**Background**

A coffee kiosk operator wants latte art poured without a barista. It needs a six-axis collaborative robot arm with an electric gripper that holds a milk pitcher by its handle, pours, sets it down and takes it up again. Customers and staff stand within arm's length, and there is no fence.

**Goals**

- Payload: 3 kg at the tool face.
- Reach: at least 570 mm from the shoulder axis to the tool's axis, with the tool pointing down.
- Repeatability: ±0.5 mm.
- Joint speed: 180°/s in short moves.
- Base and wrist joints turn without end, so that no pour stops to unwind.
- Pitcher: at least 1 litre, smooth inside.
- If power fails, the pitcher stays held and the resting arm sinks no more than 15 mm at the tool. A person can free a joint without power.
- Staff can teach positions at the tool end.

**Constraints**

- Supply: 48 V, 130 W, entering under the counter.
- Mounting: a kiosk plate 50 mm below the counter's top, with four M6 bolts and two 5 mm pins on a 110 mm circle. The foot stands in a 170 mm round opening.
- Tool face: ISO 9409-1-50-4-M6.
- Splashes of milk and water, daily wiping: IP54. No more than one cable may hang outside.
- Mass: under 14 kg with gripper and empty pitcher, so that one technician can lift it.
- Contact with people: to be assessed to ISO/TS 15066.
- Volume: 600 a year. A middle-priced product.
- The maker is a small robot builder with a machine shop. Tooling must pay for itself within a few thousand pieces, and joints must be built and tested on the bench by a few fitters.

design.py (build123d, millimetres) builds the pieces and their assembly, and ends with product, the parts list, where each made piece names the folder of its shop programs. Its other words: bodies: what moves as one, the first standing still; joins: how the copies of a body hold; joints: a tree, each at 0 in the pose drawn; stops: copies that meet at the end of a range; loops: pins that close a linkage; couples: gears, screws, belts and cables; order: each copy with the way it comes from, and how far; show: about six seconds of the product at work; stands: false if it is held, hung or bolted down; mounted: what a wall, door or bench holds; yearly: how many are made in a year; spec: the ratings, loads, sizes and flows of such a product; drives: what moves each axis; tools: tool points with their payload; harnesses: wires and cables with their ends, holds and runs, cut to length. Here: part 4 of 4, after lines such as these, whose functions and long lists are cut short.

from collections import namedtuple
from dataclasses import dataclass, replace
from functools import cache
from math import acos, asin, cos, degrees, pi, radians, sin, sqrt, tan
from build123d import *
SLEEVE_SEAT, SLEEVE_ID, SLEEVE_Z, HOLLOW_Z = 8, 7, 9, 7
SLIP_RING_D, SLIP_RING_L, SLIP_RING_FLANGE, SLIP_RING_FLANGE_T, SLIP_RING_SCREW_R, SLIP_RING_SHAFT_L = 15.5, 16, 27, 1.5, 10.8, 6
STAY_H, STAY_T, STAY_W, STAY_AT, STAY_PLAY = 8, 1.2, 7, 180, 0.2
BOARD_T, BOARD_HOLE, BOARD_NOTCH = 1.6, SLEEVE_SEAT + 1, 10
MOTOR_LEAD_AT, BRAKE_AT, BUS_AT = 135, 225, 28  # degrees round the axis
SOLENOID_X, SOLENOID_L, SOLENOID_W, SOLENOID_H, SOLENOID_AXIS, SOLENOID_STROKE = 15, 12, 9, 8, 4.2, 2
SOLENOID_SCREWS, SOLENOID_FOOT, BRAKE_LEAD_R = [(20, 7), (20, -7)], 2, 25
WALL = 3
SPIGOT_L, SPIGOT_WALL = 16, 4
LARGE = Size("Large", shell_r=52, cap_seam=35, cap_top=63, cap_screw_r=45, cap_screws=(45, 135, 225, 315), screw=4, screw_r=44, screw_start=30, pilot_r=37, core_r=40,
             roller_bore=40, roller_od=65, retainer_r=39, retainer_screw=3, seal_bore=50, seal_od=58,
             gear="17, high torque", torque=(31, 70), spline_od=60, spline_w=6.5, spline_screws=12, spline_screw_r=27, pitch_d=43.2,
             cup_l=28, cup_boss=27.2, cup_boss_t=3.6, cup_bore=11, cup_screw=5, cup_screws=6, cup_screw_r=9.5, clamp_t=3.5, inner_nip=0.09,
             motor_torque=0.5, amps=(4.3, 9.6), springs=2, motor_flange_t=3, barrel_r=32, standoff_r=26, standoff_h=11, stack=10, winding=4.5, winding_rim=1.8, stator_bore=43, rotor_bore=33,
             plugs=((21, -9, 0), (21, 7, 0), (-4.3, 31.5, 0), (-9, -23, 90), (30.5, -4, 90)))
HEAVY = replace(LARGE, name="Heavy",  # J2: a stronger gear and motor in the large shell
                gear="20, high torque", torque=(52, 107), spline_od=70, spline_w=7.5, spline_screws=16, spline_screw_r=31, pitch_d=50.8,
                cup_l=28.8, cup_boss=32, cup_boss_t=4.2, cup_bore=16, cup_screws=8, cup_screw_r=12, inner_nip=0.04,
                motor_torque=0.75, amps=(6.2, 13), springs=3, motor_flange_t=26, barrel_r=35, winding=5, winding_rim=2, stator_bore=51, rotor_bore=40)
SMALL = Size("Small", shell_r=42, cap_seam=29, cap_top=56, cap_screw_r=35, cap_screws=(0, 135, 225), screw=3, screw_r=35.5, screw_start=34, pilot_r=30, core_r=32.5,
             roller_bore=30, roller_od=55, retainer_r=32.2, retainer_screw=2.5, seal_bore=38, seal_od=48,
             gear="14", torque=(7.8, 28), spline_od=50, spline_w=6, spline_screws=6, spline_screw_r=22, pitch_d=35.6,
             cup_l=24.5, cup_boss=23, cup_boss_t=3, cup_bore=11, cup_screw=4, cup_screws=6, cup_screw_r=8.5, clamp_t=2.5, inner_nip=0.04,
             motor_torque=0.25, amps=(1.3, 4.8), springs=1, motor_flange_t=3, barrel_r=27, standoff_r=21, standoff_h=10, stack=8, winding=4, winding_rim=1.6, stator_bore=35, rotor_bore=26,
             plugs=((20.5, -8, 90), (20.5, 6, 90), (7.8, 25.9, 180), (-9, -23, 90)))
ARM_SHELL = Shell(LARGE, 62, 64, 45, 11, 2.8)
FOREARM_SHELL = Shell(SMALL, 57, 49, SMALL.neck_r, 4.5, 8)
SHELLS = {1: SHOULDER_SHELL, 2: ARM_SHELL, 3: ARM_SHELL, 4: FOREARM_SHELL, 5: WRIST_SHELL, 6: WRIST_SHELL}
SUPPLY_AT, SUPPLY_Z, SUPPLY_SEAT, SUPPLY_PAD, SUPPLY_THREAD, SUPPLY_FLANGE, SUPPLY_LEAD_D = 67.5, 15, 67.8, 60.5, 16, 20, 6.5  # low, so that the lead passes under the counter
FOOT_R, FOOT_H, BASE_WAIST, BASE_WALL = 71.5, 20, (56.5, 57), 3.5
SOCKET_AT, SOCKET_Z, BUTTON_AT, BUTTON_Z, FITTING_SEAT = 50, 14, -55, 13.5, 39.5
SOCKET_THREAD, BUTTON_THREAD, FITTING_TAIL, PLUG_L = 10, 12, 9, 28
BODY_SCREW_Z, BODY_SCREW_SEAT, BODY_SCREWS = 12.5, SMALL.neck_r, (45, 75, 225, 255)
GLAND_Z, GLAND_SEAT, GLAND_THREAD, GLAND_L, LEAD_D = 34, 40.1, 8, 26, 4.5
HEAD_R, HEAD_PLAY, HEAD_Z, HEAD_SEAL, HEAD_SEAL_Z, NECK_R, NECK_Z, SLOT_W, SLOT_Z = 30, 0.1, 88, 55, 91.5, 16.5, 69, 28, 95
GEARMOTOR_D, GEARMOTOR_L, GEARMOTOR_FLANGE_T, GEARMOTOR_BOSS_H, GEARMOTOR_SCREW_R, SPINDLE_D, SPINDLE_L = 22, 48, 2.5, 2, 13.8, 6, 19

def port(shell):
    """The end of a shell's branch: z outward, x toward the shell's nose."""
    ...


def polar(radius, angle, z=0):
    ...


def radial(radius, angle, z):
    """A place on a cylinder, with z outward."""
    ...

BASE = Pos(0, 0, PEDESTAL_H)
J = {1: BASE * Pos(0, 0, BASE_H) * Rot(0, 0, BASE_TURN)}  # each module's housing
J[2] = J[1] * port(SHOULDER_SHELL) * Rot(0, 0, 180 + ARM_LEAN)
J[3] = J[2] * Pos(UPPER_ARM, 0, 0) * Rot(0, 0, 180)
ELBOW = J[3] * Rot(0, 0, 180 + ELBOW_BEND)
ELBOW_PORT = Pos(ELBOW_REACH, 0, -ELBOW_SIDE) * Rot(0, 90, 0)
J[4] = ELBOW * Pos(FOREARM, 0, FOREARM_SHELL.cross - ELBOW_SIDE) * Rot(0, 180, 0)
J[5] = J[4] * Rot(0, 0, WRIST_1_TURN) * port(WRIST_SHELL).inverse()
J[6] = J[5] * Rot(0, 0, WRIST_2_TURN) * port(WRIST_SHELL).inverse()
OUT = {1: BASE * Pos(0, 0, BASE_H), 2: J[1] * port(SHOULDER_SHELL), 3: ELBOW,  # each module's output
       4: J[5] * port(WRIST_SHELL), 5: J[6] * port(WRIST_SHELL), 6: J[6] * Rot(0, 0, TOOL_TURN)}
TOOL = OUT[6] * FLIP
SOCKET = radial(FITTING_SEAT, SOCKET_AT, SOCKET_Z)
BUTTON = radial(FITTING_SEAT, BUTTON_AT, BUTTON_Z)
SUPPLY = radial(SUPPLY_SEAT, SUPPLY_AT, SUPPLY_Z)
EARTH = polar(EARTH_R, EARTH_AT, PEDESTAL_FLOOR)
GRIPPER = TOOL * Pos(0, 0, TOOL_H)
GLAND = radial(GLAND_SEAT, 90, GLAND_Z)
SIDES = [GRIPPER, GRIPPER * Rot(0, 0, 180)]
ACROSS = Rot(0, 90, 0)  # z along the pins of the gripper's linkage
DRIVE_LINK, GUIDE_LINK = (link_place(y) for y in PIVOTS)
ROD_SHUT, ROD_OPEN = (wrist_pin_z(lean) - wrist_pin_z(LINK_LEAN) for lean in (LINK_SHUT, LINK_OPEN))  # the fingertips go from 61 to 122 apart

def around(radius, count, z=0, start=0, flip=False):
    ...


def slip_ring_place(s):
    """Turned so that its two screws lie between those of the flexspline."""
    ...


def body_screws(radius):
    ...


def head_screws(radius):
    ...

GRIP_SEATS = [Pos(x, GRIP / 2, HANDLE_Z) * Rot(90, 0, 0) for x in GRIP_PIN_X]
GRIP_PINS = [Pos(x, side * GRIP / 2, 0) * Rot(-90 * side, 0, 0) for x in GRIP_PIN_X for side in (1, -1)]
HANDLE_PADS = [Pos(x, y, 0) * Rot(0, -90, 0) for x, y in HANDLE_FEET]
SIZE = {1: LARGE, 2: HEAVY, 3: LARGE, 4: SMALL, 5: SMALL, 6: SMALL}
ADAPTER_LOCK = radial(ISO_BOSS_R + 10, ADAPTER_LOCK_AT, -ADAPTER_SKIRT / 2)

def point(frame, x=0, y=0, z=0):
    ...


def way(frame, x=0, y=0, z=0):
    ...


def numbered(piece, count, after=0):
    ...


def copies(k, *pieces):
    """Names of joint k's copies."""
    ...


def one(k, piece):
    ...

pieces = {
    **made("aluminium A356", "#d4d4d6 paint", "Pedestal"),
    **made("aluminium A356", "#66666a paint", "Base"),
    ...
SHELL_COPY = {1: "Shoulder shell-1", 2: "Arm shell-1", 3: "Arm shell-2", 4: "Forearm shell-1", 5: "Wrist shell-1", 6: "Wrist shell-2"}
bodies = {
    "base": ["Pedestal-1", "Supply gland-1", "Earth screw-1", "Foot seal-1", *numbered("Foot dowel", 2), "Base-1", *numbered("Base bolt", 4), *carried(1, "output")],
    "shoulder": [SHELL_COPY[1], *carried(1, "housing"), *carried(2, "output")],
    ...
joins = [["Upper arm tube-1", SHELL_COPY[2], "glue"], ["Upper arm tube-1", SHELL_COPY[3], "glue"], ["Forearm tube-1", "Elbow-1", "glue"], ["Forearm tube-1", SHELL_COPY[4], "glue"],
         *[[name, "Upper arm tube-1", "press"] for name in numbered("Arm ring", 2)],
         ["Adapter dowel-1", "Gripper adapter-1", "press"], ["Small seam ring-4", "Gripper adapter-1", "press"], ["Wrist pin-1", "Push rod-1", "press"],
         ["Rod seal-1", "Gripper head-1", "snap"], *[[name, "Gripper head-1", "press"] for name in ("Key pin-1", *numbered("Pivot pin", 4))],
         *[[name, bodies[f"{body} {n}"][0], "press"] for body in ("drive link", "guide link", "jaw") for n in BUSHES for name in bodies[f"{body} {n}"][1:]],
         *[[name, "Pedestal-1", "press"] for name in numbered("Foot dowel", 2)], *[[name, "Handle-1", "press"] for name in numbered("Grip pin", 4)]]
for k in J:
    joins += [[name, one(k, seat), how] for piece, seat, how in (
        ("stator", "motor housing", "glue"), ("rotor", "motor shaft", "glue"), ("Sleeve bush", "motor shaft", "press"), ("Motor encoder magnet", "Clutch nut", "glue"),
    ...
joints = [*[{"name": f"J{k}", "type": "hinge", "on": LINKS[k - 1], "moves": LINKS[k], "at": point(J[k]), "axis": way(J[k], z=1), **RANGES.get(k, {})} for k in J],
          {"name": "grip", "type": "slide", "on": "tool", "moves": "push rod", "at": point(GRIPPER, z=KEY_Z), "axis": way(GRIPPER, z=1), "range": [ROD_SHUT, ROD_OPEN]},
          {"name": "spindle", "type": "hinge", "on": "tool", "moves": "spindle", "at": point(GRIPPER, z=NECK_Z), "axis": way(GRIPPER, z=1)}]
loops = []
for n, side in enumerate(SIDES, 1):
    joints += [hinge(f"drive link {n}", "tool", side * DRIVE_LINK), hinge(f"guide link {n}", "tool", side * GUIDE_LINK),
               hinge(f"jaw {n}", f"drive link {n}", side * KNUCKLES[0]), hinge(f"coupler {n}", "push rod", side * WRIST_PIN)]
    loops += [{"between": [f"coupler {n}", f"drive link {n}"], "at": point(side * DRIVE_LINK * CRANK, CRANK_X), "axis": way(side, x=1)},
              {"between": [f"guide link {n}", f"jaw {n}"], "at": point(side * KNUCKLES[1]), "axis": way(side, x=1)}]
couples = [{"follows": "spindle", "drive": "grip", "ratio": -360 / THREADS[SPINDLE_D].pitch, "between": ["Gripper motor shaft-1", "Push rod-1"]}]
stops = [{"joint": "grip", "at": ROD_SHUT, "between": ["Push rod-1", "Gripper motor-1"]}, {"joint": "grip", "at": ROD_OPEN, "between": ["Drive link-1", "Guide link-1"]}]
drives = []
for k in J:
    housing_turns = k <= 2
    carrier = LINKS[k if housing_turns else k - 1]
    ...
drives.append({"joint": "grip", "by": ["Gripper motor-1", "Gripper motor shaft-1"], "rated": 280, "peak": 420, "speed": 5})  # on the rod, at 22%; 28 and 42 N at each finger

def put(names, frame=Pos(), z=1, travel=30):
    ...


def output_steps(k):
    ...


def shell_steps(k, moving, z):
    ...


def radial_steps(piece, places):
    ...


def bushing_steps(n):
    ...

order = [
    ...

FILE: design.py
    {"group": "tool end", "steps": [put("Tool housing-1"), put(numbered("Spacer", 3), TOOL, -1), put("Tool board-1", TOOL, -1), put(numbered("Tool board screw", 3), TOOL, -1),
                                    put("Tool socket-1", TOOL * SOCKET), put(["Teach button-1", "Button cap-1"], TOOL * BUTTON), *output_steps(6)]},
    {"group": "adapter", "steps": [put("Gripper adapter-1"), put("Adapter dowel-1", GRIPPER, -1)]},
    *bushing_steps(1), *bushing_steps(2),
    {"group": "fingers", "steps": [put("Handle-1"), put("Pitcher-1", GRIPPER * HANDLE_PADS[0]), put(numbered("Handle screw", 2), GRIPPER, -1, 70),
                                   *[put(name, GRIPPER * place) for name, place in zip(numbered("Grip pin", 4), GRIP_PINS)],  # in use the fingers open for the handle
                                   *[put(f"@finger {n}", side * GRIP_SEATS[0], -1) for n, side in enumerate(SIDES, 1)]]},
    {"group": "linkage", "steps": [put("Push rod-1"), put("Wrist pin-1", GRIPPER * ACROSS), *[put(f"Coupler-{n}", side * ACROSS) for n, side in enumerate(SIDES, 1)],
                                   *[put(f"@drive link {n}", side * ACROSS) for n, side in enumerate(SIDES, 1)]]},
    {"group": "head", "steps": [put("Gripper head-1"), put("Rod seal-1", GRIPPER), put("Head seal-1", GRIPPER, -1), put("@linkage", GRIPPER, 1, 50),
                                *[put(f"@guide link {n}", side * GUIDE_LINK) for n, side in enumerate(SIDES, 1)],
                                put(numbered("Pivot pin", 4), GRIPPER * ACROSS, 1, 50), put("Key pin-1", GRIPPER * ACROSS),
                                put("@fingers", GRIPPER), put(numbered("Knuckle pin", 4), GRIPPER * ACROSS),
                                put(["Gripper motor-1", "Gripper motor shaft-1"], GRIPPER, -1), put(numbered("Gripper motor screw", 3), GRIPPER, -1, 60)]},
    {"group": "gripper", "steps": [put("Gripper body-1"), put("Gland-1", GRIPPER * GLAND), put("@head", GRIPPER, 1, 110), *radial_steps("Head screw", head_screws(HEAD_R))]},
    {"put": ["Pedestal-1"]}, put("Supply gland-1", SUPPLY), put("Earth screw-1", travel=70), put(numbered("Foot dowel", 2)), put("Foot seal-1"),
    put("Base-1"), put(numbered("Base bolt", 4), travel=120), *output_steps(1),
    *shell_steps(1, "@shoulder", 1), *shell_steps(2, "@upper arm", 1), *shell_steps(3, "@forearm", -1),
    *shell_steps(4, "@wrist 1", -1), *shell_steps(5, "@wrist 2", -1), *shell_steps(6, "@tool end", -1),
    *[put(copies(k, piece), J[k], 1, 60) for k in J for piece in ("cap gasket", "cap", "Cap screw")],
    put("@adapter", GRIPPER), put(numbered("Adapter screw", 4), GRIPPER), put("Adapter set screw-1", GRIPPER * ADAPTER_LOCK, 1, 12), put("Small seam ring-4", GRIPPER),
    put("@gripper", GRIPPER), *radial_steps("Body screw", body_screws(BODY_SCREW_SEAT)), put(["Plug ring-1", "Plug body-1"], TOOL * SOCKET),
]

# ---- Wiring
# +48V   3.5 A (10 A for a second) from the control box, through its slow 4 A fuse, to the supply lead, then from board to board through a slip ring in each joint.
#        As far as the elbow it runs in AWG20 (8.8 A) and Micro-Fit plugs (5 A); beyond it, behind that board's 2.5 A fuse F1, in AWG22 (6.6 A) and XH plugs (3 A).
#        The box's resistor takes the braking energy. Each drive has bulk capacitors and a suppressor, and opens its bridge if the rail passes 54 V, on overcurrent and when too hot.
#        When the rail fails, each drive shorts its motor from those capacitors, and opens its bridge again once the joint rests on its pin.
#        The box's stop button has the drives halt the arm, then opens this rail, and the brake pins drop in.
# CAN    runs with this rail, ended with 120 ohms in the box and on the tool board; its twisted pair is listed as two wires
# +12V   0.6 A from the converter of each drive board, for its gate driver and its brake solenoid (Q1, socket J4, harness "Brake k")
# +5V    0.17 A from a second converter, for the iC-MU chips that read the motor's ring (U7) and the output's ring (U8); such fine poles have no field beyond 2 mm
# +3V3   0.06 A from +5V, for the controller and the CAN transceiver; its regulator loses 0.1 W
# Motor k: the three half bridges of drive board k, J3, harness "Motor k". Rated and peak: J2 6.2 and 13 A, J1 and J3 4.3 and 9.6 A, soldered into the board;
#        the wrist 1.3 and 4.8 A, on Nano-Fit (6 A). The leads are listed at the peak.
# +24V   0.6 A from the tool board, with RS-485 through the tool socket and the gripper's lead to its servo; the teach button is an input of the tool board
BUS_WIRES = [("+48V", "red"), ("GND", "black"), ("CANH", "yellow"), ("CANL", "green")]
TOOL_WIRES = [("+24V", "brown", 0.4), ("RS485_A", "white", 0.05), ("GND", "blue", 0.4), ("RS485_B", "black", 0.05)]
LOOP = {LARGE: 23, HEAVY: 22, SMALL: 13}  # height of the wires over a board
GAUGE = {LARGE: "AWG18", HEAVY: "AWG16", SMALL: "AWG22"}  # of the motors' leads
BUS_AMPS = {1: 3.5, 2: 3.2, 3: 2.5, 4: 1.7, 5: 1.3, 6: 0.8, 7: 0.3}
WRIST_BUS = 4  # the first behind the elbow's fuse
BORE_LENGTHS = {1: 130, 2: 130, 3: 135, 4: 111, 5: 111, 6: 111}
LEAD_LENGTHS = {LARGE: (52, 28), HEAVY: (55, 28), SMALL: (40, 28)}  # motor, brake
SAME_NETS = "both bus sockets carry the same nets"


def socket_of(k, ref, **more):
    return {"board": one(k, "drive board"), "ref": ref, **more}


def closed(k):
    return copies(k, "lug screw")[-1]


def bus_wires(n, supply="+48V"):
    gauge = 20 if n < WRIST_BUS else 22
    return [[supply if pin == 1 else net, f"a.{pin}", f"b.{pin}", f"AWG{gauge if pin < 3 else 26} PTFE {colour}", BUS_AMPS[n] if pin < 3 else 0.05] for pin, (net, colour) in enumerate(BUS_WIRES, 1)]


def bus(n, after, a, b, runs, **holds):
    return {"name": f"Bus {n}", "after": after, "ends": {"a": a, "b": b}, "holds": holds, "runs": runs, "wires": bus_wires(n)}


def ring_leads(copy, frame):
    return {"on": copy, "by": "lead", "at": point(frame), "out": way(frame, z=1), "pins": {str(pin): point(frame * place) for pin, place in enumerate(around(1, 4, 0, 45), 1)}}


def bore_leads(k):
    """From the slip ring's rotor up the wire tube to the board; nothing here moves against them."""
    s, n = SIZE[k], k if k <= 2 else k + 1
    socket = 5 if n == WRIST_BUS else 1
    x, y, _ = s.plugs[socket - 1]
    return {"name": f"Bore {k}", "after": one(k, "Stay screw"),
            "ends": {"a": ring_leads(one(k, "Slip ring rotor"), J[k] * Pos(0, 0, SLEEVE_Z + SLIP_RING_SHAFT_L)), "b": socket_of(k, f"J{socket}", fitted_in_place=True, keyed=SAME_NETS)},
            "runs": [["a", BORE_LENGTHS[k], point(J[k], z=s.stay_z + STAY_T + 1), point(J[k], x / 2, y / 2, s.board_z + BOARD_T + LOOP[s]), "b"]],
            "wires": bus_wires(n, "+48V_WRIST" if n == WRIST_BUS else "+48V")}


def from_ring(k, side=180):
    """The leads that leave the side of joint k's slip ring, in the link that its output carries."""
    return ring_leads(one(k, "Slip ring"), OUT[k] * slip_ring_place(SIZE[k]) * radial(SLIP_RING_D / 2, side, 3 - SLIP_RING_L))


def to_branch(k):
    return socket_of(k, "J2", after=closed(k), keyed=SAME_NETS)


def wall_tape(k):
    """On the shell's wall, between its branch and the cap's opening."""
    s, shell = SIZE[k], SHELLS[k]
    z = shell.cross + sqrt((shell.branch_r - WALL) ** 2 - (s.room_r * sin(radians(BUS_AT))) ** 2) + 4
    return {"by": "tape", "on": SHELL_COPY[k], "at": point(J[k] * polar(s.room_r - 2, BUS_AT, z)), "along": way(J[k], z=1)}


def spigot_tape(copy, at, shell):
    return {"by": "tape", "on": copy, "at": point(at, 2 * SPIGOT_WALL + 2.5 - shell.branch_r, 0, SPIGOT_L / 2), "along": way(at, z=1)}


def over_board(k):
    s = SIZE[k]
    return point(J[k] * polar(s.board_r - 4, BUS_AT - 4, s.board_z + BOARD_T + LOOP[s]))


def joint_leads(k):
    s, after = SIZE[k], one(k, "Hub screw")
    top, windings_end, coil_end = s.board_z + BOARD_T, J[k] * polar(s.lead_r, MOTOR_LEAD_AT, s.winding_z), J[k] * polar(BRAKE_LEAD_R, BRAKE_AT, s.back_z + SOLENOID_H)
    bow = polar(s.lead_r + 9, MOTOR_LEAD_AT - 8, top + 3) if s is SMALL else polar(s.lead_r + 2, MOTOR_LEAD_AT - 18, top + 16)
    return [{"name": f"Motor {k}", "after": after,
             "ends": {"a": {"on": one(k, "windings"), "by": "lead", "at": point(windings_end), "out": way(J[k], z=1), "row": way(windings_end, y=1), "pitch": 2.1},
                      "b": socket_of(k, "J3", fitted_in_place=s is SMALL)},
             "runs": [["a", LEAD_LENGTHS[s][0], point(J[k] * polar(s.lead_r + 2, MOTOR_LEAD_AT, top)), point(J[k] * bow), "b"]],
             "wires": [[net, f"a.{pin}", f"b.{pin}", f"{GAUGE[s]} PTFE {colour}", s.amps[1]] for pin, (net, colour) in enumerate(zip("WVU" if s is SMALL else "UVW", ("brown", "grey", "blue")), 1)]},
            {"name": f"Brake {k}", "after": after,
             "ends": {"a": {"on": one(k, "Brake solenoid"), "by": "lead", "at": point(coil_end), "out": way(J[k], z=1), "row": way(coil_end, y=1), "pitch": 1.2}, "b": socket_of(k, "J4")},
             "runs": [["a", LEAD_LENGTHS[s][1], point(J[k] * polar(BRAKE_LEAD_R - 1, BRAKE_AT + 12, top + 12)), "b"]],
             "wires": [["+12V", "a.1", "b.1", "AWG28 silicone red", 0.1], ["BRAKE", "a.2", "b.2", "AWG28 silicone black", 0.1]]}]


def tail(copy, frame):
    return {"on": copy, "by": "lead", "at": point(frame, z=-FITTING_TAIL), "out": way(frame, z=-1), "row": way(frame, y=1), "pitch": 1.8}


INLINE = polar(10, SUPPLY_AT, 28)  # the plug pair over the pedestal's open floor
harnesses = [
    {"name": "Supply", "after": "Supply gland-1", "runs": [["a", 48, "b"]], "wires": bus_wires(1),
     "ends": {"a": tail("Supply gland-1", SUPPLY), "b": {"by": "Micro-Fit 2x2", "mates": "Bus 1.b", "at": point(INLINE), "out": way(INLINE, x=1), "row": way(INLINE, y=1)}}},
    bus(1, "@module 1", from_ring(1), {"by": "Micro-Fit 2x2", "mates": "Supply.b", "at": point(INLINE), "out": way(INLINE, x=-1), "row": way(INLINE, y=1)}, [["a", 125, "wall", 90, "b"]],
        wall={"by": "tape", "on": "Base-1", "at": point(BASE * polar(FOOT_R - BASE_WALL - 2.5, 225, 10)), "along": [0, 0, -1]}),
    {"name": "Earth", "after": "Earth screw-1", "runs": [["a", 52, "b"]], "wires": [["PE", "a.1", "b.1", "0.75 mm2 green-yellow"]],
     "ends": {"a": tail("Supply gland-1", SUPPLY * Pos(4, 0)),
              "b": {"on": "Earth screw-1", "by": "ring M4", "at": point(EARTH), "out": way(EARTH * Rot(0, 0, 30), x=-1), "row": [0, 0, 1]}}},
    *[bus(n, one(ring_of, "seam ring"), from_ring(ring_of), to_branch(k), [["a", to_tape, "wall", to_plug, over_board(k), "b"]], wall=wall_tape(k))
      for n, ring_of, k, to_tape, to_plug in ((2, 2, 1, 55, 45), (5, 4, 5, 40, 36), (6, 5, 6, 40, 36))],
    bus(3, SHELL_COPY[3], to_branch(2), to_branch(3),
        [["a", 95, over_board(2), point(J[2] * polar(LARGE.board_r + 4, BUS_AT, HEAVY.board_z)), "lower"], {"via": ["lower", 143, "upper"], "cover": "braid"},
         ["b", 95, over_board(3), point(J[3] * polar(LARGE.board_r + 4, BUS_AT, LARGE.board_z)), "upper"]],
        lower=spigot_tape(SHELL_COPY[2], J[2] * port(ARM_SHELL), ARM_SHELL), upper=spigot_tape(SHELL_COPY[3], J[3] * port(ARM_SHELL), ARM_SHELL)),
    bus(4, one(3, "seam ring"), from_ring(3, side=0), to_branch(4),
        [["a", 110, point(ELBOW, 28, 0, -30), "elbow"], {"via": ["elbow", 131, "spigot"], "cover": "braid"}, ["spigot", 36, "wall", 32, over_board(4), "b"]],
        elbow=spigot_tape("Elbow-1", ELBOW * ELBOW_PORT * Rot(0, 0, 180), FOREARM_SHELL), wall={**wall_tape(4), "after": SHELL_COPY[4]},
        spigot={**spigot_tape(SHELL_COPY[4], J[4] * port(FOREARM_SHELL), FOREARM_SHELL), "after": SHELL_COPY[4]}),
    bus(7, "Teach button-1", from_ring(6), {"board": "Tool board-1", "ref": "J1"},  # a turn round the slip ring lets it be plugged before the module goes on
        [["a", 80, *[point(OUT[6] * polar(12, angle, -3)) for angle in (260, 320, 20, 80, 140)], "b"]]),
    *[bore_leads(k) for k in J],
    *[harness for k in J for harness in joint_leads(k)],
    {"name": "Tool socket", "after": "Tool socket-1", "ends": {"a": tail("Tool socket-1", TOOL * SOCKET), "b": {"board": "Tool board-1", "ref": "J2"}},
     "runs": [["a", 31, point(TOOL * polar(20, SOCKET_AT + 18, 3)), "b"]],
     "wires": [[net, f"a.{pin}", f"b.{pin}", f"AWG28 silicone {colour}", amps] for pin, (net, colour, amps) in enumerate(TOOL_WIRES, 1)]},
    {"name": "Button", "after": "Teach button-1", "ends": {"a": tail("Teach button-1", TOOL * BUTTON), "b": {"board": "Tool board-1", "ref": "J3"}},
     "runs": [["a", 29, point(TOOL * polar(20, BUTTON_AT - 16, 3)), "b"]],
     "wires": [["BUTTON", "a.1", "b.1", "AWG28 silicone white", 0.01], ["GND", "a.2", "b.2", "AWG28 silicone black", 0.01]]},
    {"name": "Gripper lead", "after": "Head screw-4",
     "ends": {"a": {"on": "Tool socket-1", "drawn": "Plug body-1", "after": "Plug body-1", "by": "M8 4", "at": point(TOOL * SOCKET, z=PLUG_L), "out": way(TOOL * SOCKET, z=1)},
              "b": {"on": "Gripper motor-1", "by": "JST XH 4", "fitted_in_place": True, "at": point(GRIPPER, 0, GEARMOTOR_D / 2, GLAND_Z), "out": way(GRIPPER, y=1), "row": way(GRIPPER, z=1)}},
     "holds": {"gland": {"by": "Gland-1", "at": point(GRIPPER * GLAND, z=GLAND_L / 2 - 3), "along": way(GRIPPER * GLAND, z=-1)}},
     "runs": [["a", 114, point(TOOL, 53, 74, 25), point(TOOL, 24, 94, 56), "gland", 37, "b"]],
     "cables": [{"kind": "4x0.25 robot cable", "d": LEAD_D, "from": "a", "to": "b", "cores": [[net, str(pin), str(pin), colour, amps] for pin, (net, colour, amps) in enumerate(TOOL_WIRES, 1)]}]},
]

product = {
    "name": "Six-axis barista cobot",
    "yearly": 600,
    "pieces": pieces, "bodies": bodies, "joins": joins, "joints": joints, "loops": loops, "couples": couples, "stops": stops, "drives": drives, "order": order, "harnesses": harnesses,
    "tools": [{"on": "Tool housing-1", "at": point(GRIPPER), "payload_kg": 3}],
    "show": [{"move": {"J6": 12, "J5": 4}, "seconds": 0.6},
             {"move": {"J6": 18, "J5": -4}, "seconds": 0.4},
             {"move": {"J6": 24, "J5": 4}, "seconds": 0.4},
             {"move": {"J6": -56, "J5": 0, "J2": -8, "J3": -12, "J4": -20}, "seconds": 0.9},
             {"move": {"J1": -75, "J2": 0, "J3": 16, "J4": 20, "J5": 24}, "seconds": 1.1},
             {"move": {"J2": 50, "J3": 27, "J4": 81}, "seconds": 0.9},
             {"move": {"grip": ROD_OPEN}, "seconds": 1.1},
             {"move": {"grip": 0}, "seconds": 1.1},
             {"move": {"J1": 0, "J2": 0, "J3": 0, "J4": 0, "J5": 0}, "seconds": 1.4},
             {"move": {"J6": 0}, "seconds": 0.6}],
    "stands": False, "mounted": ["Pedestal-1"],
    "spec": {"grams": 10500,
             "volts": 48, "watts": 130, "ip": 54,  # of the arm on its plate
             "mates": [["Tool housing-1", "PCD 50"], ["Pedestal-1", "PCD 110"]],
             "loads": [{"on": "Tool housing-1", "newtons": 30, "way": [0, 0, -1], "at": point(GRIPPER)}]},
}
